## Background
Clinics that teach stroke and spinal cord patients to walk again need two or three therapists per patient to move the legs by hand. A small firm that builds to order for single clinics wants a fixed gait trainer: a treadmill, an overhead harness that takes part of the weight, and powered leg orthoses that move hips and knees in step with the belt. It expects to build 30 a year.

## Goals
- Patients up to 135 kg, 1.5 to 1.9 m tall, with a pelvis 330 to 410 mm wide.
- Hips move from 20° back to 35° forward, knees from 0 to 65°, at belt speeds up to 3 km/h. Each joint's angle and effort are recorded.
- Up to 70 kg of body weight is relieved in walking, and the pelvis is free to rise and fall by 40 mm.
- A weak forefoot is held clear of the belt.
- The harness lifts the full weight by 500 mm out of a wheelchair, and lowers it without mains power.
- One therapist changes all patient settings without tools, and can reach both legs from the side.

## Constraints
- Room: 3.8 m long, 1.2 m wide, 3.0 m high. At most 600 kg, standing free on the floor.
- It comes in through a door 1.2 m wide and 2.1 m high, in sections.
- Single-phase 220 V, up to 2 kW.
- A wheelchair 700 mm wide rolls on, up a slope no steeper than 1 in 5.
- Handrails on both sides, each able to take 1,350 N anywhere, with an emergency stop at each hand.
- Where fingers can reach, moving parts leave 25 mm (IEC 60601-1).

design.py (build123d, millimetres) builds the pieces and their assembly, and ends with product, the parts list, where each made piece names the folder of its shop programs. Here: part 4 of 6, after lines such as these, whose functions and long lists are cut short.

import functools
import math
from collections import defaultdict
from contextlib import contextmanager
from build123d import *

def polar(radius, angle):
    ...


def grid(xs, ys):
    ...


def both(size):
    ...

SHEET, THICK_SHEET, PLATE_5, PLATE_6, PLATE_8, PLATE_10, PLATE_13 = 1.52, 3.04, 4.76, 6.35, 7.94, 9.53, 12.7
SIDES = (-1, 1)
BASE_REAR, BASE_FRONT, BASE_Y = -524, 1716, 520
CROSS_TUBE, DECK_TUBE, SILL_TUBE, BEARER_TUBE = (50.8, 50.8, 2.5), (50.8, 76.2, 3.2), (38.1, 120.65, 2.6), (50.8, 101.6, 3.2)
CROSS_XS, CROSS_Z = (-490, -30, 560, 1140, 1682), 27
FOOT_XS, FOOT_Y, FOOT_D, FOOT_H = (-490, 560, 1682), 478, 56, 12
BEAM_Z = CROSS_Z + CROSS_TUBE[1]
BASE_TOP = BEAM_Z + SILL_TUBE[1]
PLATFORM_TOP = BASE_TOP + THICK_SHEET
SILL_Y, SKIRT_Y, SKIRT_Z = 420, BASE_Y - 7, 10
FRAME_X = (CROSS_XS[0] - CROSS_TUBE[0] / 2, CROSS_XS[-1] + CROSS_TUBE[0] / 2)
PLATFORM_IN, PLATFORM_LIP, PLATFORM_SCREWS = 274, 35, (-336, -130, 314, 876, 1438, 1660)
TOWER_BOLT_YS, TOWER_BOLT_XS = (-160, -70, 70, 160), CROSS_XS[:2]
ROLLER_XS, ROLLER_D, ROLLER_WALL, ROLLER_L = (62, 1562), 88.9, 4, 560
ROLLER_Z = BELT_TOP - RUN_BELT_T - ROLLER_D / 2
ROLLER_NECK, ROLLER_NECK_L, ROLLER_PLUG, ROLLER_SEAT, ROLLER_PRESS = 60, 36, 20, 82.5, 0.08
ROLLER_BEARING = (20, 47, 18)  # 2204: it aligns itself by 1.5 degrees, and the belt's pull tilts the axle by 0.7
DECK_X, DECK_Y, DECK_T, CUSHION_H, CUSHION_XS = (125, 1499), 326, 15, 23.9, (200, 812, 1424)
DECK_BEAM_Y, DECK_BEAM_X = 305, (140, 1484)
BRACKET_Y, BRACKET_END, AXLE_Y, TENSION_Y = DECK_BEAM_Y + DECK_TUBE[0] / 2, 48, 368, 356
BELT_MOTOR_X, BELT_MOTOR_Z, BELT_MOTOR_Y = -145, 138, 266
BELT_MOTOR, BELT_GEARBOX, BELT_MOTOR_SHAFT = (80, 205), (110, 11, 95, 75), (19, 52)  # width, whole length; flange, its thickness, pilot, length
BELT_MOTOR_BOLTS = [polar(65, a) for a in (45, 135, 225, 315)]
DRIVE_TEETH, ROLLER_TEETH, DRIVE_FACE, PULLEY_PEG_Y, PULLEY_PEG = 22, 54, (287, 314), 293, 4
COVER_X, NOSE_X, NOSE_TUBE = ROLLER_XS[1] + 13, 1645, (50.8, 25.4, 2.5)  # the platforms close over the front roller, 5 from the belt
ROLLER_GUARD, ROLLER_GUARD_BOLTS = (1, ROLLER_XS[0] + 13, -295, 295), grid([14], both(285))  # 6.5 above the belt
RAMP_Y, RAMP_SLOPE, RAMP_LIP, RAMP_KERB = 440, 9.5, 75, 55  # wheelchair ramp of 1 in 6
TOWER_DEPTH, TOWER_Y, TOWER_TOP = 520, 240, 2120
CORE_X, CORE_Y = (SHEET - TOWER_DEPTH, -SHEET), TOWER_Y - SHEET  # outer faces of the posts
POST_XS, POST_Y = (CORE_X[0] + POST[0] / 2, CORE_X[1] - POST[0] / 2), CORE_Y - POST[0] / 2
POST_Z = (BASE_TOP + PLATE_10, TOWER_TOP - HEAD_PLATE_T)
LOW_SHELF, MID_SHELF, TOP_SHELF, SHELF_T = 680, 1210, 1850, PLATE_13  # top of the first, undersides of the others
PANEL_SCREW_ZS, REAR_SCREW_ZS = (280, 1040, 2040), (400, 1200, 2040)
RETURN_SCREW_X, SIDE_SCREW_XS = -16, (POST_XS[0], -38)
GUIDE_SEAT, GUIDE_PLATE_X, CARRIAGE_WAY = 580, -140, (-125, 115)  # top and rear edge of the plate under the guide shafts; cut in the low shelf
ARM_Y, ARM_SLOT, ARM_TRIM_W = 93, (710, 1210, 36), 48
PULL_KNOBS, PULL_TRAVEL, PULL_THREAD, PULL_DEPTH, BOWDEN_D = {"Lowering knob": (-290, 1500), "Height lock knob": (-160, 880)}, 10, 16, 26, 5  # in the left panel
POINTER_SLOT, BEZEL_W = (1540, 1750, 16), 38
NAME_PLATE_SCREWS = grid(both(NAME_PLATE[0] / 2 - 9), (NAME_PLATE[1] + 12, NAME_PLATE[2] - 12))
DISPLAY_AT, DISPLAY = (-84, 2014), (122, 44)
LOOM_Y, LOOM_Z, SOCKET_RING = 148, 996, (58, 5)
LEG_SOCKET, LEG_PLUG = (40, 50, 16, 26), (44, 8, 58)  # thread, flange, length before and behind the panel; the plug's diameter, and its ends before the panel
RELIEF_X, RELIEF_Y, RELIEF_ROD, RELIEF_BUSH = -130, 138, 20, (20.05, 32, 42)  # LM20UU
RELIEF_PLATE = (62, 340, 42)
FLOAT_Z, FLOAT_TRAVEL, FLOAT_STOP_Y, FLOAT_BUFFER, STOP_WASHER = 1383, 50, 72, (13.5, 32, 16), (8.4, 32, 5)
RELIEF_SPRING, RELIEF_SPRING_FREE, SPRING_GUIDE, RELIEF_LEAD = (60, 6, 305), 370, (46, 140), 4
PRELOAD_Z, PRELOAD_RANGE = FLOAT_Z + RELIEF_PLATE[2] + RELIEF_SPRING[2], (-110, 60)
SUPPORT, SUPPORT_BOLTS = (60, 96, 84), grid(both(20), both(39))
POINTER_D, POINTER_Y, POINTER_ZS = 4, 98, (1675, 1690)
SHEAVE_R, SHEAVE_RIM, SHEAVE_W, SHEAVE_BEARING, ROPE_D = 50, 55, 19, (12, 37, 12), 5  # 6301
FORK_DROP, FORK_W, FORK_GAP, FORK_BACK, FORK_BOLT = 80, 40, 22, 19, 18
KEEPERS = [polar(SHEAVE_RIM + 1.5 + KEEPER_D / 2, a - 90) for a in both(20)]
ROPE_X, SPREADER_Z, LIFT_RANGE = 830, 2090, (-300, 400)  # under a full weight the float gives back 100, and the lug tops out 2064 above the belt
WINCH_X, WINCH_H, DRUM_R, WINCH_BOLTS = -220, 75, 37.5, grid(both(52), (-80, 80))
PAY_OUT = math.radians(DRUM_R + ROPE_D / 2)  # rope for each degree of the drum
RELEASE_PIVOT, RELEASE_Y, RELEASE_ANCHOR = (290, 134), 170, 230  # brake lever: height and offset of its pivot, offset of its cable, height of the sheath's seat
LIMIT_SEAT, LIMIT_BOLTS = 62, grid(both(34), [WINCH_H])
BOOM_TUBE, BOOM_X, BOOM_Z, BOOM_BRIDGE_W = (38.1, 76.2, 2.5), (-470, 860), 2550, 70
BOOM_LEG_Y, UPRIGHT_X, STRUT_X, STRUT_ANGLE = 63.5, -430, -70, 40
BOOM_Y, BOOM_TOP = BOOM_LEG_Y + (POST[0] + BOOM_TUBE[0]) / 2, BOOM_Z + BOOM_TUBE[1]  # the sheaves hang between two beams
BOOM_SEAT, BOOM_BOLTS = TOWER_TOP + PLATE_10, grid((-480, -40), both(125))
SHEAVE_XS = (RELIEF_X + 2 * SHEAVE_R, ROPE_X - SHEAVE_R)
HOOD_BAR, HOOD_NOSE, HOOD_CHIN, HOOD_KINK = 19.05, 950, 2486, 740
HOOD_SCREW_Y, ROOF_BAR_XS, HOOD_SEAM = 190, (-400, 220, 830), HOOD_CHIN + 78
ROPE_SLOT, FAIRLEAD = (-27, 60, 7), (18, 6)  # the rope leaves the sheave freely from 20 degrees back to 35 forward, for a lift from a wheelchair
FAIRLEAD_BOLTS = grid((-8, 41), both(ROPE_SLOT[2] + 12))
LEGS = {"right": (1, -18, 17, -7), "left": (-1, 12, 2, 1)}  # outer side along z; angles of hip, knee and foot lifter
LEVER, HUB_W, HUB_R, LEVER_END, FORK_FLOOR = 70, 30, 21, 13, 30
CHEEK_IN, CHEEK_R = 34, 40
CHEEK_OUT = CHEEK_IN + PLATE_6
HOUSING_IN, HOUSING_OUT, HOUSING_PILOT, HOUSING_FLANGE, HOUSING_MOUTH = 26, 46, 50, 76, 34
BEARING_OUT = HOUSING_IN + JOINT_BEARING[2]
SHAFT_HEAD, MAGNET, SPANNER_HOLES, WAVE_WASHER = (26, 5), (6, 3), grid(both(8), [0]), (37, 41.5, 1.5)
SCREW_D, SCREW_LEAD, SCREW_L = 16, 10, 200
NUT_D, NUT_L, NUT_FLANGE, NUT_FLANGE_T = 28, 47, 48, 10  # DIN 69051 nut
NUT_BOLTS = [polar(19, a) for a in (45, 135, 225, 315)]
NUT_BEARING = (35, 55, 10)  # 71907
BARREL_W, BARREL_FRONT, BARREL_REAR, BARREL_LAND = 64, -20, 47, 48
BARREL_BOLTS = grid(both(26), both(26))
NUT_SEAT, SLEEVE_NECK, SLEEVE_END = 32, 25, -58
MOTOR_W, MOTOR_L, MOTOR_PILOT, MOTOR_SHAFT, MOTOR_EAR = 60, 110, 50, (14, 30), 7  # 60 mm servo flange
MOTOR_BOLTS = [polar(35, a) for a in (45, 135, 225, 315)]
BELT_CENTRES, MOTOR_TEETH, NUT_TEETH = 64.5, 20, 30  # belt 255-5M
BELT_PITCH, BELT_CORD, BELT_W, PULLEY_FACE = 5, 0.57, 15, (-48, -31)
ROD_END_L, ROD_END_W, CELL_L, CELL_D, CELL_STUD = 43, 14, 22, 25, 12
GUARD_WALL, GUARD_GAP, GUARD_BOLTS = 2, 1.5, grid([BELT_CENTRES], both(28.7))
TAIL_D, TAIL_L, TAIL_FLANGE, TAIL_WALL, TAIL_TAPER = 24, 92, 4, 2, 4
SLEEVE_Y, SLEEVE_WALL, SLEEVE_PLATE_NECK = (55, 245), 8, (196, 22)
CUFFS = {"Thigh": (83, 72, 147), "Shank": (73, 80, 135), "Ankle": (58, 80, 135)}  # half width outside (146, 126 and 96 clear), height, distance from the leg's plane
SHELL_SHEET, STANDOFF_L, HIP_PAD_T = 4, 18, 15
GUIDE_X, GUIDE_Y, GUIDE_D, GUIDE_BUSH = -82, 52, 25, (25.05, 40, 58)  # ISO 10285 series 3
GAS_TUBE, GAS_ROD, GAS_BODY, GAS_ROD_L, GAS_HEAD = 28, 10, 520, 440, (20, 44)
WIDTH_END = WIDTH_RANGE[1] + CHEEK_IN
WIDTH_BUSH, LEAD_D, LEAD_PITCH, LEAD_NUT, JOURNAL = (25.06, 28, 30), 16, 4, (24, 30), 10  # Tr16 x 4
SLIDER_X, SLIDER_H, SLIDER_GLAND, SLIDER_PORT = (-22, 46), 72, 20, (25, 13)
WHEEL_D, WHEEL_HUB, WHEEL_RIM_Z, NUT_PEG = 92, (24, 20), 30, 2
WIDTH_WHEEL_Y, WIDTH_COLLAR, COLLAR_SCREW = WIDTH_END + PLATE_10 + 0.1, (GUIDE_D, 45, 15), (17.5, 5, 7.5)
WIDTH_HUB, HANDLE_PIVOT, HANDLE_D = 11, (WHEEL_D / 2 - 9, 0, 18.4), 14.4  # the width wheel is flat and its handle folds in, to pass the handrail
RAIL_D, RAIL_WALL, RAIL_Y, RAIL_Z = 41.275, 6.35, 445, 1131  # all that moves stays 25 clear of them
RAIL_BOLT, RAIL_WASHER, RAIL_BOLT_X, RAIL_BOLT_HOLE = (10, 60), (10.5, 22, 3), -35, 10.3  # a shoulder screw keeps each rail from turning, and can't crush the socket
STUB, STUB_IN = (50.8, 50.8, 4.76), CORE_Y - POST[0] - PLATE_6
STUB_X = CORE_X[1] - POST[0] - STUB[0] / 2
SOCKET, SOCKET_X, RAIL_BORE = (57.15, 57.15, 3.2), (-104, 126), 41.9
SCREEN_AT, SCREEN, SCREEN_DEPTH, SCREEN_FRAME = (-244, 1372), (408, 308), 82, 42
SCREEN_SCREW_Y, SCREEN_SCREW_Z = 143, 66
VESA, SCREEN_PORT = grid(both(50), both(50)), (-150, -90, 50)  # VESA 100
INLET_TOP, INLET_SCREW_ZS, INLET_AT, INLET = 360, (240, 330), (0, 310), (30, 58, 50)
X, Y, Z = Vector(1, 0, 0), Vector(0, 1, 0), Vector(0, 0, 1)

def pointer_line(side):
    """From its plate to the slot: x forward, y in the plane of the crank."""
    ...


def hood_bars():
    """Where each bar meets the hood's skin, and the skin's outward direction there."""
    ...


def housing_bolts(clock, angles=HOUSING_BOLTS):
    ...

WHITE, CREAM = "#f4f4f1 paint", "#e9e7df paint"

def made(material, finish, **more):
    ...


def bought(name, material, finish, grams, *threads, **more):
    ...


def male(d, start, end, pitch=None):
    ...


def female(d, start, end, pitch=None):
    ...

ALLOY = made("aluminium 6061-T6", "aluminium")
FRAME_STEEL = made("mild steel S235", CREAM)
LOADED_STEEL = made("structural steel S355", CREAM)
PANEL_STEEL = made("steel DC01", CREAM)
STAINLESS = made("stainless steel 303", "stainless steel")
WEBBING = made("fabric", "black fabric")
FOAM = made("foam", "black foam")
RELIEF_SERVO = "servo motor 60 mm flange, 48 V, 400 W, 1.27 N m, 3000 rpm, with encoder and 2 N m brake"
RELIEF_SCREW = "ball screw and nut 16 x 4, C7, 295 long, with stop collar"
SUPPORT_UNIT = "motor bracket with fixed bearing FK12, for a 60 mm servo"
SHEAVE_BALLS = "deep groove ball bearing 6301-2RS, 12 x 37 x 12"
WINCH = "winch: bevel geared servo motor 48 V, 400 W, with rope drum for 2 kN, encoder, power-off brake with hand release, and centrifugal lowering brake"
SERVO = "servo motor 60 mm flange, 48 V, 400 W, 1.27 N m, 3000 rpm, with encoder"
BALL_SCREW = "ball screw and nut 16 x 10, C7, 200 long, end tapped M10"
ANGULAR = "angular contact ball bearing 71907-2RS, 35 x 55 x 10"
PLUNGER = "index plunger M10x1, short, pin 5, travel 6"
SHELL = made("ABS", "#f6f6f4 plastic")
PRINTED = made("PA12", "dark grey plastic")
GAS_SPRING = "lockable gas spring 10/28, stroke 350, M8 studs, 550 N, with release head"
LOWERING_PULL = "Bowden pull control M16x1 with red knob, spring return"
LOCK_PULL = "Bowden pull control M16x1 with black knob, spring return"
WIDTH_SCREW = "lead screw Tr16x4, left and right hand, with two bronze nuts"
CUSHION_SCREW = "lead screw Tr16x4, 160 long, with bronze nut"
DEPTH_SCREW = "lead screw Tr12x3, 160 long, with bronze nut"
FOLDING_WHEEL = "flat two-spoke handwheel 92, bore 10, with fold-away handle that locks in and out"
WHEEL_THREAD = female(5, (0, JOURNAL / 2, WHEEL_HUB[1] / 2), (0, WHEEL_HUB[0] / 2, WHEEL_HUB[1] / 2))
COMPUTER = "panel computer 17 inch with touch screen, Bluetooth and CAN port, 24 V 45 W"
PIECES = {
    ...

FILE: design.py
    "Drive pulley": bought("timing pulley HTD 5M, 22 teeth, 25 mm belt, bore 19 with keyway", "steel", "blackened steel", 120, female(5, (9.5, 0, PULLEY_PEG_Y), (15, 0, PULLEY_PEG_Y))),
    "Roller pulley": bought("timing pulley HTD 5M, 54 teeth, 25 mm belt, bore 60", "aluminium 6061", "aluminium", 205, female(5, (ROLLER_NECK / 2, 0, PULLEY_PEG_Y), (40, 0, PULLEY_PEG_Y))),
    "Drive belt": bought("timing belt HTD 610-5M, 25 wide", "rubber", "black rubber", 52, flexible=True),
    "Front post": LOADED_STEEL, "Guide plate": FRAME_STEEL, "Rear post": FRAME_STEEL, "Tower foot plate": FRAME_STEEL, "Tower head plate": FRAME_STEEL, "Low shelf": FRAME_STEEL, "Middle shelf": FRAME_STEEL, "Top shelf": FRAME_STEEL,
    "Front panel": PANEL_STEEL, "Left panel": PANEL_STEEL, "Right panel": PANEL_STEEL, "Rear panel": PANEL_STEEL, "Panel screw": {"bought": "ISO7380 M5x12", "finish": CREAM},
    "Arm slot trim": made("steel DC01", "dark grey paint"), "Slot bezel": made("stainless steel 304", "stainless steel"), "Instruction plate": made("stainless steel 304", "stainless steel"),
    "Load display": bought("LED panel meter, six digits, 24 V 1 W, CAN", "ABS", "black plastic", 90),
    "Relief shaft": bought("hardened ground shaft 20 h6 x 645, one end tapped M10", "hardened steel", "chrome", 1570, female(10, 0, 25)),
    "Relief ball bush": bought("ball bush LM20UU", "bearing steel", "bright steel", 87),
    "Float plate": ALLOY, "Preload plate": ALLOY, "Float stop": ALLOY, "Relief spring": made("spring steel", "blackened steel"),
    "Relief nut": bought(RELIEF_SCREW, "bearing steel", "grey steel", 190), "Relief screw": bought(RELIEF_SCREW, "bearing steel", "bright steel", 380, male(12, 23, 34, 1)),
    "Support lock nut": bought("bearing lock nut M12x1 with locking screw", "steel", "blackened steel", 12, female(12, 0, 8, 1)), "Spring guide": made("acetal (POM)", "white plastic"),
    "Screw support": bought(SUPPORT_UNIT, "aluminium", "black anodised aluminium", 520, *[female(5, (x, y, SUPPORT[2]), (x, y, SUPPORT[2] - 10)) for x, y in MOTOR_BOLTS]),
    "Screw support bearing": bought(SUPPORT_UNIT, "bearing steel", "bright steel", 35), "Coupling": bought("clamp coupling 30 x 35, bores 10 and 14 with keyway", "aluminium", "aluminium", 55),
    "Relief motor stator": bought(RELIEF_SERVO, "aluminium", "black paint", 1350), "Relief motor rotor": bought(RELIEF_SERVO, "steel", "bright steel", 420),
    "Preload buffer": made("rubber NR", "black rubber"), "Preload pointer": made("mild steel S235", WHITE), "Float pointer": made("mild steel S235", WHITE),
    "Sheave fork": ALLOY, "Float fork": ALLOY, "Sheave": ALLOY, "Sheave spacer": STAINLESS, "Rope keeper": bought("dowel pin 6 m6 x 40", "stainless steel", "stainless steel", 9),
    "Float buffer": bought("polyurethane buffer 32 x 13.5 x 16, 90 Shore A", "rubber", "black rubber", 13), "Stop washer": bought("heavy washer 8.4 x 32 x 5", "steel", "zinc steel", 29),
    "Sheave bearing inner": bought(SHEAVE_BALLS, "bearing steel", "bright steel", 15), "Sheave bearing outer": bought(SHEAVE_BALLS, "bearing steel", "bright steel", 45),
    "Sheave axle": bought("fitted bolt 12 x 40, M10, 12.9", "steel", "blackened steel", 59, male(10, -FORK_W, -FORK_W - 16)),
    "Winch frame": bought(WINCH, "aluminium", "dark grey paint", 7800, *[female(5, (x, y, LIMIT_SEAT), (x, y, LIMIT_SEAT - 14)) for x, y in LIMIT_BOLTS]),
    "Winch drum": bought(WINCH, "steel", "zinc steel", 1900), "Brake lever": bought(WINCH, "steel", "zinc steel", 40),
    "Hoist limit switch": bought("geared cam limit switch for a winch drum, 2 NC, 24 V", "PA6", "yellow plastic", 220),
    "Fairlead": PRINTED, "Boom plate": FRAME_STEEL, "Boom beam": FRAME_STEEL, "Boom bridge": FRAME_STEEL,
    "Boom upright": FRAME_STEEL, "Boom strut": FRAME_STEEL, "Hood bar": FRAME_STEEL,
    "Hood side": made("aluminium 5052-H32", CREAM), "Hood roof": made("aluminium 5052-H32", CREAM), "Hood soffit": made("aluminium 5052-H32", CREAM),
    "Actuator barrel": ALLOY, "Motor plate": ALLOY, "Nut sleeve": made("phosphor bronze", "bronze"), "Tail cover": PRINTED, "Belt guard": PRINTED,
    "Joint motor stator": bought(SERVO, "aluminium", "black paint", 950), "Joint motor rotor": bought(SERVO, "steel", "bright steel", 350),
    "Ball nut": bought(BALL_SCREW, "bearing steel", "grey steel", 210), "Ball screw": bought(BALL_SCREW, "bearing steel", "bright steel", 280, female(10, 0, CELL_STUD + 3)),
    "Nut bearing inner": bought(ANGULAR, "bearing steel", "bright steel", 28), "Nut bearing outer": bought(ANGULAR, "bearing steel", "bright steel", 47),
    "Nut pulley": bought("timing pulley HTD 5M, 30 teeth, 15 mm belt, bore 25", "aluminium 6061", "aluminium", 75, female(5, (-12.5, 0, sum(PULLEY_FACE) / 2), (-21, 0, sum(PULLEY_FACE) / 2))),
    "Motor pulley": bought("timing pulley HTD 5M, 20 teeth, 15 mm belt, bore 14 with keyway", "aluminium 6061", "aluminium", 28, female(5, (7, 0, sum(PULLEY_FACE) / 2), (13, 0, sum(PULLEY_FACE) / 2))),
    "Actuator belt": bought("timing belt HTD 255-5M, 15 wide", "rubber", "black rubber", 13, flexible=True),
    "Sleeve lock nut": bought("self-locking shaft nut M25x1.5", "steel", "blackened steel", 30, female(SLEEVE_NECK, 0, 7, 1.5)),
    "Load cell": bought("in-line load cell 3 kN, M10 studs", "stainless steel", "stainless steel", 85, male(10, -CELL_STUD, 0), male(10, CELL_L, CELL_L + CELL_STUD)),
    "Rod end": bought("rigid rod eye, female M10, with plain bush 10 x 14", "steel", "zinc steel", 70, female(10, ROD_END_L, ROD_END_L - CELL_STUD - 3)),
    "Trunnion screw": bought("shoulder screw 10 x 10, M8 thread cut to 9, 12.9, thread lock", "steel", "blackened steel", 20, male(8, -10, -19)),
    "Lever pin": bought("fitted bolt 10 x 30, M8, 12.9", "steel", "blackened steel", 33, male(8, -HUB_W, -HUB_W - 12)),
    "Flange nut": bought("flange lock nut M12 with nylon insert", "steel", "zinc steel", 23, female(12, 0, 11.6)),
    "Trunnion bush": bought("sintered bronze flanged bush 10 x 13 x 8", "sintered bronze", "bronze", 5),
    "Bearing spacer": STAINLESS, "Bearing housing": ALLOY, "Floating housing": ALLOY, "Joint shaft": STAINLESS, "Joint spacer": STAINLESS, "Stop pin": made("alloy steel 42CrMo4", "blackened steel"),
    "Joint bearing inner": {"bought": "BEARING 6004"}, "Joint bearing outer": {"bought": "BEARING 6004"}, "Encoder magnet": bought("disc magnet 6 x 3, N35H, diametrically magnetised", "NdFeB", "nickel", 0.64),
    "Wave washer": bought("wave spring washer 37 x 41.5 for a 6004, free height 3, 100 N at 1.5", "spring steel", "blackened steel", 1),
    "Encoder board": made("FR4", "green"), "Encoder bridge": PRINTED, "Tapping screw": {"bought": "TAPPING 3.5x16", "finish": "blackened steel"},
    "Hip cheek": ALLOY, "Knee cheek": ALLOY, "Thigh bar": ALLOY, "Thigh sleeve": ALLOY, "Sleeve plate": ALLOY, "Shank bar": ALLOY, "Shank cover": ALLOY, "Shank slider": ALLOY,
    "Index plunger body": bought(PLUNGER, "steel", "zinc steel", 8, male(10, 0, 0.3 - SLEEVE_WALL, 1)), "Index plunger knob": bought(PLUNGER, "steel", "black plastic", 10),
    "Stop key": STAINLESS, "Thigh buffer": made("rubber NR", "black rubber"), "Thigh clamp": ALLOY, "Thigh rod": made("structural steel S355", "nickel"),
    "Cuff clamp": ALLOY, "Cuff rod": made("structural steel S355", "nickel"), "Cuff holder": made("aluminium 6061-T6", "black anodised aluminium"),
    "Clamping lever": bought("adjustable clamping lever M6 x 16, lever 45 mm", "zinc die casting", "black paint", 37, male(6, 0, 16)),
    **{f"{size} {layer}": stuff for size in CUFFS for layer, stuff in (("cuff", made("aluminium 5052-H32", "black paint")), ("liner", FOAM), ("strap", WEBBING))},
    "Lifter cap": PRINTED, "Heel strap": WEBBING,
    "Strap spacer": made("aluminium 6061-T6", "black anodised aluminium"), "Lifter arm": ALLOY, "Lifter bar": ALLOY, "Lifter strap": WEBBING, "Lifter spring": made("stainless steel 304", "stainless steel"), "Foot sling": WEBBING,
    "Spring anchor": bought("cam buckle clip with swivel eye for 25 mm webbing", "stainless steel", "stainless steel", 12), "End washer": bought("large washer 6.6 x 25 x 2", "steel", "zinc steel", 7),
    "Hip shell right": SHELL, "Hip shell left": SHELL, "Right thigh outer shell": SHELL, "Right thigh inner shell": SHELL, "Left thigh outer shell": SHELL, "Left thigh inner shell": SHELL,
    "Front seam strip": made("rubber EPDM", "black rubber"), "Top seam strip": made("rubber EPDM", "black rubber"), "Hip grommet": PRINTED, "Thigh grommet": PRINTED, "Hip pad": FOAM,
    "Shell standoff": bought("hexagon standoff M4 x 18, male and female", "steel", "zinc steel", 7, male(4, 0, -6), female(4, STANDOFF_L, STANDOFF_L - 10)),
    "Shell screw": {"bought": "ISO7380 M4x10", "finish": "blackened steel"}, "Shell washer": bought("EPDM washer 4.3 x 15 x 1", "rubber", "black rubber", 0.2, flexible=True),
    "Guide shaft": bought("hardened ground shaft 25 h6 x 637, one end tapped M10", "hardened steel", "chrome", 2440, female(10, 0, 25)),
    "Carriage ball bush": bought("self-aligning super ball bush 25 x 40 x 58 with locating hole, C 3.9 kN", "bearing steel", "bright steel", 130),
    "Carriage block": ALLOY, "Lower carriage block": ALLOY, "Carrier arm": made("aluminium 6061-T6", WHITE),
    **{f"{end} buffer": made("rubber NR", "black rubber") for end in ("Lower", "Upper", "Rise", "Sink")},
    "Spring perch": ALLOY, "Pelvis spring": made("spring steel", "blackened steel"), "Pelvis bush": bought("PTFE-lined plain bush 35 x 39 x 30", "bronze", "bronze", 52),
    "Gas spring tube": bought(GAS_SPRING, "steel", "black paint", 690, male(8, 0, 12)), "Gas spring rod": bought(GAS_SPRING, "steel", "chrome", 330, male(8, 0, -9)),
    "Lowering knob guide": bought(LOWERING_PULL, "steel", "zinc steel", 25, male(PULL_THREAD, 0, -10, 1)), "Lowering knob": bought(LOWERING_PULL, "steel", "red plastic", 30),
    "Height lock knob guide": bought(LOCK_PULL, "steel", "zinc steel", 25, male(PULL_THREAD, 0, -10, 1)), "Height lock knob": bought(LOCK_PULL, "steel", "black plastic", 30),
    "Width shaft": bought("hardened ground shaft 25 h6 x 708, ends tapped M10", "hardened steel", "chrome", 2690, female(10, 0, 25), female(10, 2 * WIDTH_END, 2 * WIDTH_END - 25)),
    "Width stop": bought("clamp collar for a 25 mm shaft", "aluminium", "aluminium", 45, female(5, Vector(COLLAR_SCREW) - Y * 6, Vector(COLLAR_SCREW) - Y * 16)),
    "Width slider": ALLOY, "End plate": ALLOY, "Width bush": bought("PTFE-lined plain bush 25 x 28 x 30", "bronze", "bronze", 28),
    "Width screw": bought(WIDTH_SCREW, "steel C45", "bright steel", 900), "Width nut": bought(WIDTH_SCREW, "bronze", "bronze", 70),
    "Handwheel": bought("two-spoke handwheel 92, bore 10, with revolving handle", "PA6-GF30", "black plastic", 120, WHEEL_THREAD),
    "Width handwheel": bought(FOLDING_WHEEL, "PA6-GF30", "black plastic", 100, female(5, (0, JOURNAL / 2, WIDTH_HUB / 2), (0, WHEEL_HUB[0] / 2, WIDTH_HUB / 2))),
    "Folding handle": bought(FOLDING_WHEEL, "PA6-GF30", "black plastic", 25),
    "Plain handwheel": bought("two-spoke handwheel 92, bore 10", "PA6-GF30", "black plastic", 95, WHEEL_THREAD),
    "Carrier block": ALLOY, "Cushion guide": STAINLESS, "Cushion screw": bought(CUSHION_SCREW, "steel C45", "bright steel", 190), "Cushion nut": bought(CUSHION_SCREW, "bronze", "bronze", 70),
    "Cushion bracket": made("mild steel S235", WHITE), "Cushion post": made("mild steel S235", WHITE), "Cushion barrel": made("mild steel S235", WHITE), "Barrel end": made("mild steel S235", WHITE),
    "Depth screw": bought(DEPTH_SCREW, "steel C45", "bright steel", 120), "Depth nut": bought(DEPTH_SCREW, "bronze", "bronze", 30), "Quill": ALLOY, "Quill liner": PRINTED, "Washer": {"bought": "ISO7089 M5"},
    "Back board": made("aluminium 6061-T6", "black anodised aluminium"), "Back foam": FOAM, "Back cover": WEBBING,
    "Rail stub": LOADED_STEEL, "Rail socket": LOADED_STEEL, "Handrail": made("alloy steel 42CrMo4", WHITE),
    "Rail bolt": bought("shoulder screw ISO 7379, 10 x 60, M8", "steel", "blackened steel", 52, male(8, -RAIL_BOLT[1], -RAIL_BOLT[1] - 13)),
    "Rail washer": bought("hardened washer 10.5 x 22 x 3", "steel", "blackened steel", 7),
    "Rail collar": FRAME_STEEL, "Stub gusset": FRAME_STEEL, "Desk bearer": FRAME_STEEL, "Rail cap": bought("domed plug for round tube 41.3", "ABS", "white plastic", 10),
    "Stop box lid": made("PA12", "#e8c81e paint"), "Stop box base": made("PA12", "#e8c81e paint"),
    "Stop button": bought("emergency stop button 22 mm, 40 mm head, short body, 2 NC", "PA6", "red plastic", 35, male(22, 0, -12, 1)),
    "Reset button": bought("push button 22 mm with square bezel, short body, 1 NO", "PA6", "white plastic", 20, male(22, 0, -12, 1)), "Button nut": bought("ring nut M22x1", "PA6", "black plastic", 2, female(22, 0, 5, 1)),
    "Screen housing": made("steel DC01", WHITE), "Keyboard shelf": PANEL_STEEL, "Shelf arm": FRAME_STEEL,
    "Panel computer": bought(COMPUTER, "aluminium", "#4b4e52 paint", 5200, *[female(4, (x, y, SHEET), (x, y, SHEET + 10)) for x, y in VESA],
                             *[female(3, (s * (SCREEN[0] / 2 - SHEET), y, SCREEN_SCREW_Z), (s * (SCREEN[0] / 2 - SHEET - 8), y, SCREEN_SCREW_Z)) for s, y in grid(SIDES, both(SCREEN_SCREW_Y))]),
    "Touch screen": bought(COMPUTER, "PET", "#a3a7a6 plastic", 100),
    "Keyboard": bought("wireless keyboard", "ABS", "black plastic", 480), "Hoist pendant": bought("two-button hand pendant with sunk buttons, magnetic back and coiled cord", "ABS", "dark grey plastic", 160),
    "Pendant socket": bought("circular connector GX16, 3 pins, with plug", "zinc", "chrome", 25, male(16, 0, -10, 1)), "Socket nut": bought("panel nut M16x1", "brass", "chrome", 3, female(16, 0, 3, 1)),
    "Spreader bar": made("structural steel S355", WHITE), "Spreader lug": made("mild steel S235", WHITE), "Spreader end": made("mild steel S235", WHITE),
    "Hook load cell": bought("wireless load link 10 kN with clevis and rope eye, with its own battery", "stainless steel", "stainless steel", 260), "Strap eye": made("mild steel S235", WHITE),
    "Vest": WEBBING, "Vest riser": WEBBING, "Vest belt": WEBBING, "Lift strap": WEBBING, "Groin strap": WEBBING, "Groin pad": WEBBING,
    "Vest buckle": bought("side release buckle for 38 mm webbing", "acetal (POM)", "#26282c plastic", 22),
    "Lift buckle": bought("adjuster buckle clip for 38 mm webbing, 10 kN, locks under load", "stainless steel", "stainless steel", 70), "Buckle loop": WEBBING, "Pelvis belt": WEBBING,
    "Groin buckle": bought("adjuster buckle clip for 44 mm padded webbing, 10 kN, locks under load", "steel", "blackened steel", 80),
    "Rack plate": made("galvanised steel DX51D", "zinc steel"), "Inlet panel": FRAME_STEEL, "Interface board": made("FR4", "green"),
    "Servo drive": bought("servo drive 48 V, 10 A, 30 A peak, CANopen, with two-channel safe torque off, safe brake output, limit inputs and brake resistor", "aluminium", "#2d3138 paint", 320),
    "Belt drive": bought("servo drive 220 V, 750 W, CANopen, with two-channel safe torque off", "aluminium", "#2d3138 paint", 1100), "Contactor": bought("contactor 2 pole 20 A, coil 24 V, mirror contact", "PA6", "light grey plastic", 380),
    "Safety relay": bought("safety relay 24 V, two channels, three safety contacts, manual reset", "PA6", "yellow plastic", 200), "Logic supply": bought("power supply 220 V to 24 V 120 W", "aluminium", "aluminium", 600),
    "Fuse block": bought("fused distribution block 48 V, six ways of 10 A", "PA6", "dark grey plastic", 180), "Motor supply": bought("power supply 220 V to 48 V 1000 W, with fan", "aluminium", "aluminium", 1500),
    "Isolating transformer": bought("toroidal medical isolating transformer 220 V, 2 kVA, potted centre, with inrush limiter and thermal cut-out", "copper", "black plastic", 14000),
    "Mains inlet": bought("mains inlet C14 with two-pole switch, 10 A fuses and filter", "PA6", "black plastic", 110),
    "Board standoff": bought("hexagon standoff M3 x 10, male and female", "brass", "brass", 2, male(3, 0, -5), female(3, 10, 3)),
    "Loom gland": bought("cable gland M20x1.5, clamps 8 to 13", "PA6", "black plastic", 11, male(SLIDER_GLAND, 0, -8, 1.5)), "Loom bush": bought("cable bush 12.5 x 18.5 with collar", "rubber", "black rubber", 2),
    "Rack grommet": bought("open grommet 30 x 35 for 3 mm sheet", "rubber", "black rubber", 5),
    "Lead bush": bought("push-in nylon cable bush 10 x 12 with collar", "PA6", "black plastic", 0.4),
    "Leg socket": bought("circular panel socket M40x1.5, rear mounting, keyed, 24 crimp contacts of 13 A for AWG 30 to 14", "PA6", "black plastic", 45, male(LEG_SOCKET[0], 0, LEG_SOCKET[2], 1.5)),
    "Leg plug": bought("circular plug M40x1.5 with cable clamp, keyed, 24 crimp contacts of 13 A for AWG 30 to 14", "PA6", "black plastic", 60, female(LEG_SOCKET[0], LEG_PLUG[1], LEG_SOCKET[2], 1.5)),
    "Socket ring": bought("ring nut M40x1.5", "PA6", "black plastic", 8, female(LEG_SOCKET[0], 0, SOCKET_RING[1], 1.5)),
    # The nuts and toothed washers of both kinds of stud aren't drawn
    "Weld stud": bought("earth weld stud M5 x 12, flange 13, with nut and toothed washer", "steel", "copper", 3),
    "Earth stud": bought("earth stud M5 with collar, nut and toothed washer", "brass", "brass", 8, male(5, 0, -8)),
    "Tie mount": bought("adhesive cable tie mount 12.5 x 12.5", "PA6", "black plastic", 0.5),
}


# ---------------------------------------------------------------- Assembly: each copy is given its place, its body and its step of the order

PLACES, BODIES = defaultdict(list), defaultdict(list)
ORDER, JOINS, JOINTS, STOPS, LOOPS, COUPLES, DRIVES, SPRINGS, CABLES, HARNESSES = [[]], [], [], [], [], [], [], [], [], []
FLOOR = Location()


def spot(frame, *point):
    return [round(v, 4) for v in (frame * Pos(*point)).position]


def way(frame, direction):
    return [round(v, 7) for v in (frame * Pos(direction)).position - frame.position]


def facing(point, z=Z, x=None):
    return Location(Plane(point, x_dir=x, z_dir=z))


def place(piece, body, location):
    PLACES[piece].append(location)
    BODIES[body].append(f"{piece}-{len(PLACES[piece])}")
    return BODIES[body][-1]


def step(names, frame, come, travel):
    ORDER[-1].append({"put": names, **({"from": way(frame, come), "travel": travel} if ORDER[-1] else {})})
    return names


def put(piece, body, location=FLOOR, come=Z, travel=60):
    """One copy, which comes in along a direction of its own."""
    return step([place(piece, body, location)], location, come, travel)[0]


def put_each(piece, body, frame, points, z=Z, travel=40, x=None):
    """Copies that stand on a face, such as screws, and come in along their axes."""
    return step([place(piece, body, frame * facing(p, z, x)) for p in points], frame, z, travel)


def put_unit(parts, location, come=Z, travel=60):
    """The parts (piece, body) of one bought unit."""
    return step([place(piece, body, location) for piece, body in parts], location, come, travel)


def put_soft(piece, body, location, how="wound"):
    ORDER[-1].append({"put": [place(piece, body, location)], "in_place": how})
    return BODIES[body][-1]


@contextmanager
def group(name, frame=FLOOR, come=Z, travel=100):
    """What is built on the bench and then fitted as one."""
    ORDER.append([])
    yield
    steps = ORDER.pop()
    first = not ORDER[-1]
    ORDER[-1] += [{"group": name, "steps": steps}, {"put": ["@" + name], **({} if first else {"from": way(frame, come), "travel": travel})}]


def by_way_of(*moves):
    """The last step takes several straight moves, listed from its place outward."""
    ORDER[-1][-1] = {"put": ORDER[-1][-1]["put"], "path": [list(move) for move in moves]}


def join(kind, to, *names):
    JOINS.extend([name, to, kind] for name in names)
    return names[0]


def set_rivet_nuts(m, wall, frame, points, z=Z):
    join("crimp", wall, *put_each(f"Rivet nut M{m}", "frame", frame, points, z, 20))


def joint(name, kind, on, moves, frame, axis=Z, span=None, **more):
    JOINTS.append({"name": name, "type": kind, "on": on, "moves": moves, "at": spot(frame, 0, 0, 0), "axis": way(frame, axis), **({"range": list(span)} if span else {}), **more})


def stop(name, at, *between):
    STOPS.append({"joint": name, "at": at, "between": list(between)})


def couple(follows, drive, *between, **more):
    COUPLES.append({"follows": follows, "drive": drive, "between": list(between), **more})


def copies(piece, shape):
    return [location * shape for location in PLACES[piece]]


def lengthwise(y, z):
    return facing((0, y, z), X, Y)


def crosswise(x, z, y=0):
    """Pieces drawn in side view: x forward, y up, z toward the patient's right."""
    return facing((x, y, z), -Y, X)


def build_base():
    """The frame is MIG welded; the skirts are stitched on."""
    with group("base frame"):
        members = step([place("Cross member", "frame", crosswise(x, CROSS_Z + CROSS_TUBE[1] / 2)) for x in CROSS_XS], FLOOR, Z, 60)
        under = dict(zip(CROSS_XS, members))
        for x in FOOT_XS:
            join("weld", under[x], *put_each("Foot pad", "frame", FLOOR, [(x, y, CROSS_Z) for y in both(FOOT_Y)], -Z, x=X))
        for x in TOWER_BOLT_XS:
            bearer = join("weld", under[x], put("Tower bearer", "frame", crosswise(x, BEAM_Z + BEARER_TUBE[1] / 2), Y))
            join("weld", bearer, put("Tower pad", "frame", Pos(x, 0, BASE_TOP)))
        join("weld", put("Belt motor plate", "frame", crosswise(BELT_MOTOR_X, BELT_MOTOR_Z, BELT_MOTOR_Y + PLATE_10), Y), *members[:2])
        for s in SIDES:
            beam = put("Deck beam", "frame", lengthwise(s * DECK_BEAM_Y, BEAM_Z + DECK_TUBE[1] / 2), Y)
            join("weld", beam, *members[2:4])
            for end, x in zip(SIDES, ROLLER_XS):
                join("weld", beam, put("Axle bracket left" if s == end else "Axle bracket right", "frame", facing((x, s * BRACKET_Y, ROLLER_Z), Z, X * end), Z, 120))
        for s in SIDES:
            join("weld", put("Sill", "frame", lengthwise(s * SILL_Y, BEAM_Z + SILL_TUBE[1] / 2), Y), *members)
        join("weld", put("Nose bearer", "frame", crosswise(NOSE_X, BASE_TOP - NOSE_TUBE[1] / 2), Y), "Sill-1", "Sill-2")
        for s, x, member in zip(SIDES, FRAME_X, (members[0], members[-1])):
            join("weld", member, put("End skirt", "frame", facing((x, 0, 0), X * s, Y * s)))
            join("weld", put("Side skirt", "frame", crosswise(0, 0, SKIRT_Y + SHEET if s > 0 else -SKIRT_Y), Z * -s), *members)
        step([place("Levelling foot", "frame", Pos(x, y)) for x, y in grid(FOOT_XS, both(FOOT_Y))], FLOOR, -Z, 50)
        for k, s in enumerate(SIDES, 1):
            set_rivet_nuts(6, f"Sill-{k}", Pos(0, s * SILL_Y, BASE_TOP), grid(PLATFORM_SCREWS, [0]))
            set_rivet_nuts(8, f"Deck beam-{k}", Pos(0, s * DECK_BEAM_Y, BEAM_Z + DECK_TUBE[1]), grid(CUSHION_XS, [0]))


def build_treadmill():
    shaft, pulley_y = facing((BELT_MOTOR_X, 0, BELT_MOTOR_Z), Y, Z), sum(DRIVE_FACE) / 2
    flange_ = facing((BELT_MOTOR_X, BELT_MOTOR_Y, BELT_MOTOR_Z), -Y, Z)
    motor = put_unit([("Belt motor stator", "frame"), ("Belt motor rotor", "belt rotor")], flange_)
    put_each("Cap screw M8x20", "frame", flange_, [(x, y, BELT_GEARBOX[1]) for x, y in BELT_MOTOR_BOLTS], travel=210)
    small = put("Drive pulley", "belt rotor", shaft, Z, 40)
    put_each("Set screw M5x6", "belt rotor", shaft, [(BELT_MOTOR_SHAFT[0] / 2 + 6, 0, PULLEY_PEG_Y)], X)
    seat = BEAM_Z + DECK_TUBE[1]
    put_each("Deck cushion", "frame", Pos(0, 0, seat), grid(CUSHION_XS, both(DECK_BEAM_Y)))
    put("Deck", "frame", Pos(0, 0, seat + CUSHION_H + DECK_T))
    tubes = []
    for name, x in zip(("rear roller", "front roller"), ROLLER_XS):
        axis = facing((x, 0, ROLLER_Z), Y, Z)
        with group(name):
            tubes.append(put("Roller tube", name, axis * Pos(0, 0, -ROLLER_L / 2)))
            for s in SIDES:
                end = join("press", tubes[-1], put("Roller end", name, outside(axis, s, ROLLER_L / 2)))
                join("press", end, put_unit([("Roller bearing outer", name), ("Roller bearing inner", "frame")], outside(axis, s, ROLLER_L / 2 + ROLLER_NECK_L - ROLLER_BEARING[2]))[0])
            if x == ROLLER_XS[0]:
                large = put("Roller pulley", name, axis)
                put_each("Set screw M5x12", name, axis, [(ROLLER_NECK / 2 - PULLEY_PEG + 12, 0, PULLEY_PEG_Y)], X)
            put("Roller axle", "frame", axis, Z, 2 * AXLE_Y)
            for s in SIDES:
                put("Axle spacer", "frame", outside(axis, s, ROLLER_L / 2 + ROLLER_NECK_L))
        joint(name, "hinge", "frame", name, axis, -Z)
    # Both belts are endless: they are slipped over deck, rollers and pulleys from the side before the axles drop into their notches
    belt = put_soft("Running belt", "frame", crosswise(ROLLER_XS[0], ROLLER_Z))
    drive = put_soft("Drive belt", "frame", facing((ROLLER_XS[0], pulley_y, ROLLER_Z), Y, Vector(BELT_MOTOR_X - ROLLER_XS[0], 0, BELT_MOTOR_Z - ROLLER_Z)))
    put_each("Countersunk screw M8x25", "frame", Pos(0, 0, seat + CUSHION_H + DECK_T), grid(CUSHION_XS, both(DECK_BEAM_Y)))
    # Each screw pulls with about 1.3 kN and is turned through the end skirt. The rear pair sets the toothed belt; the front pair tensions and tracks the running belt.
    for end, x in zip(SIDES, ROLLER_XS):
        for s in SIDES:
            put("Cap screw M8x60", "frame", facing((x + end * BRACKET_END, s * TENSION_Y, ROLLER_Z), X * end))
            by_way_of(X * end * 62, Y * s * 30, X * end * -130, Z * 70)
    joint("belt rotor", "hinge", "frame", "belt rotor", shaft * Pos(0, 0, BELT_MOTOR_Y), -Z)
    couple("belt rotor", "rear roller", small, large, belt=drive)
    couple("front roller", "rear roller", *tubes[::-1], belt=belt)
    # 11 N m through 22 and 54 teeth give 26 N m, and the drive allows no more; 135 kg on the deck ask 15 N m, and 18 at each step.
    DRIVES.append({"joint": "rear roller", "by": motor, "rated": 25, "peak": 26, "speed": 1230})  # 3.5 km/h; the drive is set to no more than 400 W


def fit_platforms():
    top = Pos(0, 0, PLATFORM_TOP)
    for piece, bolt in zip(("Right platform", "Left platform"), ROLLER_GUARD_BOLTS):
        set_rivet_nuts(5, put(piece, "frame", top * facing((0, 0), -Z, X), -Z, 45), top, [bolt])
    put_each("Button screw M6x16", "frame", top, grid(PLATFORM_SCREWS[:-1], both(SILL_Y)))
    put("Ramp", "frame", top * Pos(BASE_FRONT, 0, 0) * Rot(0, RAMP_SLOPE, 0))
    put_each("Button screw M6x20", "frame", top * Pos(0, 0, PLATE_5), grid(PLATFORM_SCREWS[-1:], both(SILL_Y)))
    put("Roller guard", "frame", top, Z, 20)
    put_each("Button screw M5x16", "frame", top * Pos(0, 0, THICK_SHEET), ROLLER_GUARD_BOLTS)


def build_tower_frame():
    """MIG welded in a jig, with the stubs and sockets of the handrails."""
    with group("tower frame"):
        foot = put("Tower foot plate", "frame", Pos(0, 0, BASE_TOP))
        posts = [put(piece, "frame", Pos(x, y)) for piece, x in zip(("Rear post", "Front post"), POST_XS) for y in both(POST_Y)]
        join("weld", foot, *posts)
        join("weld", put("Guide plate", "frame", Pos(0, 0, GUIDE_SEAT - SHELF_T), Z, TOWER_TOP - GUIDE_SEAT + SHELF_T), *posts[2:])
        for piece, z in (("Low shelf", LOW_SHELF - SHELF_T), ("Middle shelf", MID_SHELF), ("Top shelf", TOP_SHELF), ("Tower head plate", POST_Z[1])):
            join("weld", put(piece, "frame", Pos(0, 0, z), Z, TOWER_TOP - z), *posts)
            if z < LOW_SHELF:
                for s, post in zip(SIDES, posts[2:]):
                    stub = join("weld", post, put("Rail stub", "frame", facing((STUB_X, 0, RAIL_Z), Y * s, X)))
                    join("weld", put("Stub gusset", "frame", crosswise(STUB_X, RAIL_Z, s * (STUB_IN + PLATE_6 / 2) + PLATE_6 / 2), Z * s, 40), post, stub)
                    axis = facing((0, s * RAIL_Y, RAIL_Z), X, Y * -s)
                    tube = join("weld", stub, put("Rail socket", "frame", axis, -X))
                    join("weld", tube, *[put("Rail collar", "frame", facing((x, s * RAIL_Y, RAIL_Z), X * end, Z * end)) for end, x in zip(SIDES, SOCKET_X)])
                    if s < 0:
                        join("weld", put("Desk bearer", "frame", crosswise(0, 0, PLATE_10 - CORE_Y)), posts[0], stub)
        for s, rear in zip(SIDES, posts):
            set_rivet_nuts(5, rear, FLOOR, [(POST_XS[0], s * CORE_Y, z) for z in PANEL_SCREW_ZS], Y * s)
            set_rivet_nuts(5, rear, FLOOR, [(CORE_X[0], s * POST_Y, z) for z in REAR_SCREW_ZS + INLET_SCREW_ZS], -X)
    put_each("Cap screw M12x25", "frame", Pos(0, 0, POST_Z[0]), grid(TOWER_BOLT_XS, TOWER_BOLT_YS))


def fit_sheave(name, body, fork):
    axis, half = fork * Pos(0, -FORK_DROP), SHEAVE_BEARING[2] / 2
    with group(name, fork, -Y, 25):
        wheel = put("Sheave", name, axis)
        join("press", wheel, put_unit([("Sheave bearing outer", name), ("Sheave bearing inner", body)], axis * Pos(0, 0, -half))[0])
        for s in SIDES:
            put("Sheave spacer", body, outside(axis, s, half))
    put("Sheave axle", body, outside(axis, 1, FORK_W / 2), Z, 70)
    put("Lock nut M10", body, outside(axis, -1, FORK_W / 2), Z, 20)
    joint(name, "hinge", body, name, axis)

def build_relief():
    """Two springs stand between the float plate, which the rope pulls up, and the preload plate, which a ball screw holds down."""
    t, floor, roof = RELIEF_PLATE[2], MID_SHELF + SHELF_T, Pos(RELIEF_X, 0, TOP_SHELF + SHELF_T)
    low, high, rods, pins = Pos(RELIEF_X, 0, FLOAT_Z), Pos(RELIEF_X, 0, PRELOAD_Z), grid([0], both(RELIEF_Y)), grid([0], both(FLOAT_STOP_Y))
    with group("float plate", FLOOR, X, 220):
        plate = put("Float plate", "float", low)
        join("glue", plate, *put_each("Relief ball bush", "float", low, rods, travel=50))
        fork = put("Float fork", "float", crosswise(RELIEF_X, FLOAT_Z), -Y)
        put_each("Cap screw M8x60", "float", low, [(x, 0, t) for x in both(FORK_BOLT)], travel=65)
        fit_sheave("float sheave", "float", crosswise(RELIEF_X, FLOAT_Z))
        join("press", fork, *put_each("Rope keeper", "float", crosswise(RELIEF_X, FLOAT_Z - FORK_DROP, FORK_W / 2), KEEPERS, travel=50))
        rest = step([place("Float stop", "frame", Pos(RELIEF_X, y, floor)) for _, y in pins], FLOOR, -Z, 100)[0]
        top = low * Pos(0, 0, t + FLOAT_TRAVEL + FLOAT_BUFFER[2])
        caps = put_each("Float buffer", "frame", low * Pos(0, 0, t + FLOAT_TRAVEL), pins)
        for cap, washer in zip(caps, put_each("Stop washer", "frame", top, pins)):
            join("glue", washer, cap)
        put_each("Cap screw M8x20", "frame", top * Pos(0, 0, STOP_WASHER[2]), pins)
    buffer = join("glue", "Top shelf-1", put("Preload buffer", "frame", facing((RELIEF_X, 0, TOP_SHELF), -Z)))
    with group("preload plate", FLOOR, X, 220):
        upper = put("Preload plate", "preload", high)
        join("glue", upper, *put_each("Relief ball bush", "preload", high, rods, travel=50))
        nut, screw = step([place("Relief nut", "preload", high * Pos(0, 0, t)), place("Relief screw", "relief screw", roof)], FLOOR, Z, 170)
        put_each("Button screw M5x20", "preload", high * Pos(0, 0, t + NUT_FLANGE_T), NUT_BOLTS)
    by_way_of(Z * -68, X * 220)
    for side, (_, y) in zip(LEGS, rods):
        with group(f"{side} relief spring", FLOOR, X, 200):
            join("rests", plate, put("Spring guide", "float", low * Pos(0, y, t)))
            spring = put("Relief spring", "float", low * Pos(0, y, t), Z, 150)
        SPRINGS.append({"copy": spring, "from": ["float", spot(low, 0, y, t)], "to": ["preload", spot(high, 0, y, 0)]})
    put_each("Relief shaft", "frame", Pos(RELIEF_X, 0, floor), rods, travel=920)
    put_each("Cap screw M10x25", "frame", Pos(RELIEF_X, 0, MID_SHELF), rods + pins, -Z)
    put_unit([("Screw support", "frame"), ("Screw support bearing", "relief screw")], roof)
    put_each("Cap screw M6x20", "frame", roof * Pos(0, 0, 12), SUPPORT_BOLTS)
    put("Support lock nut", "relief screw", roof * Pos(0, 0, 24), Z, 70)
    coupling, seat = put("Coupling", "relief screw", roof * Pos(0, 0, 35)), roof * Pos(0, 0, SUPPORT[2])
    motor = put_unit([("Relief motor stator", "frame"), ("Relief motor rotor", "relief screw")], seat)
    put_each("Cap screw M5x14", "frame", seat * Pos(0, 0, MOTOR_EAR), MOTOR_BOLTS)
    join("clamp", coupling, screw, motor[1])
    joint("relief float", "slide", "frame", "float", low, Z, (0, FLOAT_TRAVEL), holds_by="load")
    joint("relief preload", "slide", "frame", "preload", high, Z, PRELOAD_RANGE)
    joint("relief screw", "hinge", "frame", "relief screw", roof)
    couple("relief screw", "relief preload", screw, nut, ratio=-360 / RELIEF_LEAD, unit=True)
    stop("relief float", 0, plate, rest)
    stop("relief float", FLOAT_TRAVEL, plate, caps[0])
    stop("relief preload", PRELOAD_RANGE[0], nut, screw)
    stop("relief preload", PRELOAD_RANGE[1], nut, buffer)
    DRIVES.append({"joint": "relief preload", "by": motor, "rated": 1750, "peak": 3000, "speed": 50, "brake": True})  # 1.27 N m at 90%; 80 kg of relief takes 1570 N
    for s, piece, body, holder in ((-1, "Preload pointer", "preload", upper), (1, "Float pointer", "float", plate)):
        _, z, crank = pointer_line(s)
        join("glue", holder, put(piece, body, facing((0, s * POINTER_Y, z), X.cross(crank), X), X))


def hood_bar_frame(point, out):
    return crosswise(0, 0) * facing(point - out * (SHEET + HOOD_BAR / 2), Z, out)


def build_boom():
    with group("boom"):
        plate = put("Boom plate", "frame", Pos(0, 0, TOWER_TOP))
        rise, legs = polar(1, STRUT_ANGLE), []
        for y in both(BOOM_LEG_Y):
            legs += [put("Boom upright", "frame", Pos(UPRIGHT_X, y)), put("Boom strut", "frame", facing((STRUT_X, y, BOOM_SEAT), Vector(rise[0], 0, rise[1]), Y))]
        beams = [put("Boom beam", "frame", lengthwise(y, BOOM_Z + BOOM_TUBE[1] / 2), Y, 100) for y in both(BOOM_Y)]
        rungs = [put("Boom bridge", "frame", Pos(x, 0, BOOM_TOP)) for x in SHEAVE_XS] + [put("Hood bar", "frame", hood_bar_frame(*bar), X) for bar in hood_bars()[0][:3]]
        join("weld", plate, *legs)
        for beam, pair in zip(beams, (legs[:2], legs[2:])):
            join("weld", beam, *pair, *rungs)
        for name, x in zip(("head sheave", "tip sheave"), SHEAVE_XS):
            with group(f"{name} fork", FLOOR, -Z, 100):
                put("Sheave fork", "frame", crosswise(x, BOOM_TOP))
                fit_sheave(name, "frame", crosswise(x, BOOM_TOP))
            put_each("Countersunk screw M8x30", "frame", Pos(x, 0, BOOM_TOP + PLATE_13), grid(both(FORK_BOLT), [0]))
    put_each("Cap screw M12x25", "frame", Pos(0, 0, BOOM_SEAT), BOOM_BOLTS)
    axis = crosswise(WINCH_X, BOOM_SEAT + WINCH_H)
    pivot = lengthwise(RELEASE_PIVOT[1], BOOM_SEAT + RELEASE_PIVOT[0]) * Pos(0, 0, WINCH_X)
    winch = step([place("Winch frame", "frame", crosswise(WINCH_X, BOOM_SEAT)), place("Winch drum", "drum", axis), place("Brake lever", "brake lever", pivot)], FLOOR, Y, 300)[:2]
    put_each("Cap screw M8x20", "frame", Pos(WINCH_X, 0, BOOM_SEAT + 8), WINCH_BOLTS)
    joint("brake lever", "hinge", "frame", "brake lever", pivot, -Z, (0, math.degrees(PULL_TRAVEL / (RELEASE_Y - RELEASE_PIVOT[1]))))
    put("Hoist limit switch", "frame", crosswise(WINCH_X, BOOM_SEAT, -LIMIT_SEAT))
    put_each("Button screw M5x12", "frame", crosswise(WINCH_X, BOOM_SEAT, -LIMIT_SEAT - 3), LIMIT_BOLTS)
    joint("drum", "hinge", "frame", "drum", axis, -Z, [end / PAY_OUT for end in LIFT_RANGE])
    DRIVES.append({"joint": "drum", "by": winch, "rated": 80, "peak": 120, "speed": 60, "brake": True})  # 2 kN and 42 mm/s at the rope
    COUPLES.append({"follows": "harness lift", "drive": "drum", "ratio": PAY_OUT, "drum": winch[1]})


def fit_front_panel():
    bond_panels()
    with group("front panel", FLOOR, X):
        panel = weld_stud(put("Front panel", "frame"))
    for s in SIDES:
        put_each("Panel screw", "frame", FLOOR, [(RETURN_SCREW_X, s * TOWER_Y, z) for z in PANEL_SCREW_ZS], Y * s)
    bezels = put_each("Slot bezel", "frame", FLOOR, [(0, y, sum(POINTER_SLOT[:2]) / 2) for y in both(RELIEF_Y)], X, x=Z)
    bezels = bezels + put_each("Arm slot trim", "frame", FLOOR, [(0, y, sum(ARM_SLOT[:2]) / 2) for y in both(ARM_Y)], X, x=Z)
    join("glue", panel, *bezels, put("Load display", "frame", lengthwise(*DISPLAY_AT)))  # the display is held by its own side clips
    put("Instruction plate", "frame", lengthwise(0, 0))
    put_each("Button screw M3x6", "frame", lengthwise(0, 0) * Pos(0, 0, SHEET), NAME_PLATE_SCREWS)
    for leg in LEGS:
        outlet = put("Leg socket", "frame", leg_socket_frame(leg))
        by_way_of(X * -140, Y * 500)
        put("Socket ring", "frame", leg_socket_frame(leg), Z, 25)
        wire_leg_socket(leg, outlet)


def fit_pull_knobs():
    """While the red knob is pulled, the winch's brake is open and its centrifugal brake lets the patient down without power. The black knob frees the gas spring."""
    up, down, left = [0, 0, 1], [0, 0, -1], [0, 1, 0]
    for piece, (x, z) in PULL_KNOBS.items():
        name, seat = piece.lower(), facing((x, TOWER_Y, z), Y)
        put_unit([(f"{piece} guide", "frame"), (piece, name)], seat)
        put_each("Socket nut", "frame", seat, [(0, 0, -SHEET)], -Z)
        joint(name, "slide", "frame", name, seat, Z, (0, PULL_TRAVEL), holds_by="hand")
        if piece == "Lowering knob":
            route = [["brake lever", [WINCH_X, RELEASE_Y, BOOM_SEAT + RELEASE_PIVOT[0]], down], ["frame", [WINCH_X, RELEASE_Y, BOOM_SEAT + RELEASE_ANCHOR], down],
                     ["frame", [WINCH_X, RELEASE_Y, POST_Z[1]], down], ["frame", [x, 140, TOP_SHELF], down], ["frame", [x, 120, z + 80], down]]
            COUPLES.append({"follows": "brake lever", "drive": name, "ratio": math.degrees(1 / (RELEASE_Y - RELEASE_PIVOT[1])), "cable": True})
        else:
            head = POST_Z[0] + GAS_HEAD[1] - 10
            route = [["frame", [GUIDE_X, 1.5 * GAS_HEAD[0], head], left], ["frame", [x + 30, 110, head + 90], up], ["frame", [x, 120, GUIDE_SEAT - 80], up], ["frame", [x, 120, z - 80], up]]
        CABLES.append({"d": BOWDEN_D, "finish": "black plastic", "through": [*route, ["frame", [x, TOWER_Y - PULL_DEPTH - 10, z], left], [name, [x, TOWER_Y - PULL_DEPTH, z], left]]})


def close_tower():
    with group("left panel"):
        weld_stud(put("Left panel", "frame", crosswise(0, 0, TOWER_Y)))
        fit_pull_knobs()
    by_way_of(Y * 32, X * -200)
    with group("right panel"):
        build_console()
    by_way_of(Y * -32, X * -200)
    roof, soffit = hood_bars()
    for s in SIDES:
        put_each("Panel screw", "frame", FLOOR, [(x, s * TOWER_Y, z) for x, z in grid(SIDE_SCREW_XS, PANEL_SCREW_ZS)], Y * s, 20)
        put("Hood side", "frame", crosswise(0, 0, TOWER_Y if s > 0 else -CORE_Y), Z * -s)
        if s < 0:
            step([place("Hood bar", "frame", hood_bar_frame(*bar)) for bar in roof[3:] + soffit], FLOOR, Y, 40)
        put_each("Panel screw", "frame", FLOOR, [spot(hood_bar_frame(*bar), 0, 0, -s * TOWER_Y) for bar in roof + soffit], Y * s)
    for piece, bars, come in (("Hood roof", roof, Y), ("Hood soffit", soffit, X)):
        put(piece, "frame", crosswise(0, 0), come, 500)
        for point, out in bars:
            put_each("Panel screw", "frame", crosswise(0, 0), [point + Z * z for z in both(HOOD_SCREW_Y)], out, 20)
    chin = Pos(ROPE_X, 0, HOOD_CHIN)
    set_rivet_nuts(5, "Hood soffit-1", chin, FAIRLEAD_BOLTS, -Z)
    put("Fairlead", "frame", chin, -Z, 20)
    put_each("Button screw M5x16", "frame", chin * Pos(0, 0, -FAIRLEAD[1]), FAIRLEAD_BOLTS, -Z)
    fit_desk()
    wire_controls()
    with group("rear panel", FLOOR, -X, 60):
        weld_stud(put("Rear panel", "frame", facing((CORE_X[0], 0, 0), -X, -Y)))
    put_each("Panel screw", "frame", FLOOR, [(-TOWER_DEPTH, y, z) for y, z in grid(both(POST_Y), REAR_SCREW_ZS)], -X)


def outside(frame, side, z=0):
    """A frame on one side of the leg's plane, with its z pointing away from that plane and x still forward."""
    return frame * facing((0, 0, side * z), Z * side, X)


def actuator_pose(trunnion, lever_angle):
    """Direction (degrees) and distance from the lever's pin to the trunnion."""
    x, y = polar(LEVER, lever_angle)
    return math.degrees(math.atan2(trunnion[1] - y, trunnion[0] - x)) % 360, math.hypot(trunnion[0] - x, trunnion[1] - y)


def fit_actuator(name, on, moves, frame, trunnion, lever_angle, lever_range, come):
    """Builds an actuator on the bench and lays it between the cheeks. Returns its motor and its load cell, each with its own frame."""
    barrel, rod, nut, rotor = (f"{name} {body}" for body in ("barrel", "rod", "nut", "rotor"))
    heading, length = actuator_pose(trunnion, lever_angle)
    here = frame * facing(trunnion, Vector(polar(1, heading)), Vector(polar(1, heading - 90)))
    motor_axis, belt_z, width = here * Pos(BELT_CENTRES, 0, 0), sum(PULLEY_FACE) / 2, NUT_BEARING[2]
    rings = [("Nut bearing outer", barrel), ("Nut bearing inner", nut)]
    with group(f"{name} actuator", frame, come, 120):
        housing = put("Actuator barrel", barrel, here)
        join("press", housing, put_unit(rings, here * Pos(0, 0, BARREL_FRONT), -Z)[0])
        put("Bearing spacer", nut, here * Pos(0, 0, BARREL_FRONT + width))
        join("press", housing, put_unit(rings, here * Pos(0, 0, -BARREL_FRONT - width))[0])
        put("Nut sleeve", nut, here, Z, 120)
        ball_nut_, screw = step([place("Ball nut", nut, here * Pos(0, 0, NUT_SEAT)), place("Ball screw", rod, here * Pos(0, 0, ROD_END_L + CELL_L - length))], here, Z, 220)
        put_each("Button screw M5x16", nut, here, [(x, y, NUT_SEAT + NUT_FLANGE_T) for x, y in NUT_BOLTS])
        put("Motor plate", barrel, here * Pos(0, 0, BARREL_FRONT - PLATE_8), -Z, 150)
        put_each("Button screw M5x16", barrel, here, [(x, y, BARREL_FRONT - PLATE_8) for x, y in BARREL_BOLTS], -Z)
        motor = put_unit([("Joint motor stator", barrel), ("Joint motor rotor", rotor)], motor_axis * Pos(0, 0, BARREL_FRONT), Z, 110)
        put_each("Cap screw M5x14", barrel, motor_axis, [(x, y, BARREL_FRONT + MOTOR_EAR) for x, y in MOTOR_BOLTS], Z, 120)
        pulleys = put("Nut pulley", nut, here, -Z, 150), put("Motor pulley", rotor, motor_axis, -Z)
        put("Sleeve lock nut", nut, here * facing((0, 0, PULLEY_FACE[0] - 1), -Z), Z, 120)
        put_each("Set screw M5x6", nut, here, [(-SLEEVE_NECK / 2 - 6, 0, belt_z)], -X)
        put_each("Set screw M5x6", rotor, motor_axis, [(MOTOR_SHAFT[0] / 2 + 6, 0, belt_z)], X)
        belt = put_soft("Actuator belt", barrel, here * Pos(0, 0, belt_z))  # endless: it goes on together with the motor pulley
        put("Belt guard", barrel, here, -Z, 140)
        put_each("Cap screw M3x6", barrel, here, [(x, y, BARREL_FRONT - PLATE_8 - GUARD_WALL) for x, y in GUARD_BOLTS], -Z)
        cell_frame = here * Pos(0, 0, ROD_END_L - length)
        cell = put("Load cell", rod, cell_frame, -Z)
        put("Rod end", rod, here * Pos(0, 0, -length), -Z)
        put("Tail cover", barrel, here * Pos(0, 0, BARREL_REAR), Z, 100)
        put_each("Button screw M4x10", barrel, here, [(x, y, BARREL_REAR + TAIL_FLANGE) for x, y in BARREL_BOLTS[::3]])
    poses = [actuator_pose(trunnion, lever_range[0] + (lever_range[1] - lever_range[0]) * k / 30) for k in range(31)]
    joint(f"{name} trunnion", "hinge", on, barrel, frame * Pos(trunnion), Z, (min(p[0] for p in poses) - heading, max(p[0] for p in poses) - heading))
    joint(f"{name} stroke", "slide", barrel, rod, here, -Z, (min(p[1] for p in poses) - length, max(p[1] for p in poses) - length))
    joint(nut, "hinge", barrel, nut, here)
    joint(rotor, "hinge", barrel, rotor, motor_axis)
    LOOPS.append({"between": [rod, moves], "at": spot(frame, *polar(LEVER, lever_angle)), "axis": way(frame, Z)})
    couple(nut, f"{name} stroke", ball_nut_, screw, ratio=360 / SCREW_LEAD, unit=True)
    couple(rotor, nut, pulleys[1], pulleys[0], belt=belt)
    # 1.27 N m through belt, screw and lever (52 to 1 at the ends of travel) gives 55 N m; the drive limits the peak.
    DRIVES.append({"joint": name, "by": motor, "rated": 55, "peak": 100, "speed": 150 if "hip" in name else 240})
    return motor[0], motor_axis * Pos(0, 0, BARREL_FRONT + MOTOR_L), cell, cell_frame * Pos(0, 0, CELL_L / 2)


def fit_cheek(piece, body, frame, side, trunnion):
    with group(f"{piece.lower()} {len(PLACES[piece]) + 1}", frame, Z * side, 60):
        plate = put(piece, body, frame * Pos(0, 0, CHEEK_IN if side > 0 else -CHEEK_OUT))
        join("press", plate, put("Trunnion bush", body, frame * facing((*trunnion, side * CHEEK_IN), Z * side), -Z))
    return plate


def fit_stop_pins(body, frame, side, clock, angles):
    for point in housing_bolts(clock, angles):
        put("Stop pin", body, frame * Pos(point), Z * side, 90)


def close_joint(on, moves, frame, out, clock, lever_angle, board_angle):
    """Bearings, shaft, pins and angle sensor of a hip or knee. Returns the sensor's board and its frame."""
    for s in SIDES:
        put("Joint spacer", moves, outside(frame, s, HUB_W / 2))
        with group(f"bearing housing {len(PLACES['Bearing housing']) + 1}", frame, Z * s, 40):
            housing = put("Bearing housing" if s == out else "Floating housing", on, outside(frame * Rot(0, 0, clock), s))
            if s != out:
                put("Wave washer", on, outside(frame, s, BEARING_OUT), -Z)
            race = put_unit([("Joint bearing outer", on), ("Joint bearing inner", moves)], outside(frame, s, HOUSING_IN), -Z)[0]
            if s == out:
                join("press", housing, race)
        put_each("Button screw M5x12", on, frame, [(x, y, s * HOUSING_OUT) for x, y in housing_bolts(clock)], Z * s)
    top = BEARING_OUT + SHAFT_HEAD[1]
    join("glue", put("Joint shaft", moves, outside(frame, out), Z, 110), put("Encoder magnet", moves, outside(frame, out, top - MAGNET[1])))
    put("Flange nut", moves, outside(frame, -out, BEARING_OUT))
    pin = frame * Pos(polar(LEVER, lever_angle))
    put("Lever pin", moves, outside(pin, out, HUB_W / 2), Z, 80)
    put("Lock nut M8", moves, outside(pin, -out, HUB_W / 2))
    board_frame = outside(frame * Rot(0, 0, board_angle), out, HOUSING_OUT)
    return put("Encoder board", on, board_frame), board_frame


def fit_trunnion_screws(name, frame, trunnion):
    for s in SIDES:
        put_each("Trunnion screw", f"{name} barrel", frame, [(*trunnion, s * (BARREL_W / 2 + 10))], Z * s)


def fit_plunger(name, body, seat):
    knob = put_unit([("Index plunger body", body), ("Index plunger knob", name)], seat)[1]
    joint(name, "slide", body, name, seat, Z, (0, 6))
    return knob
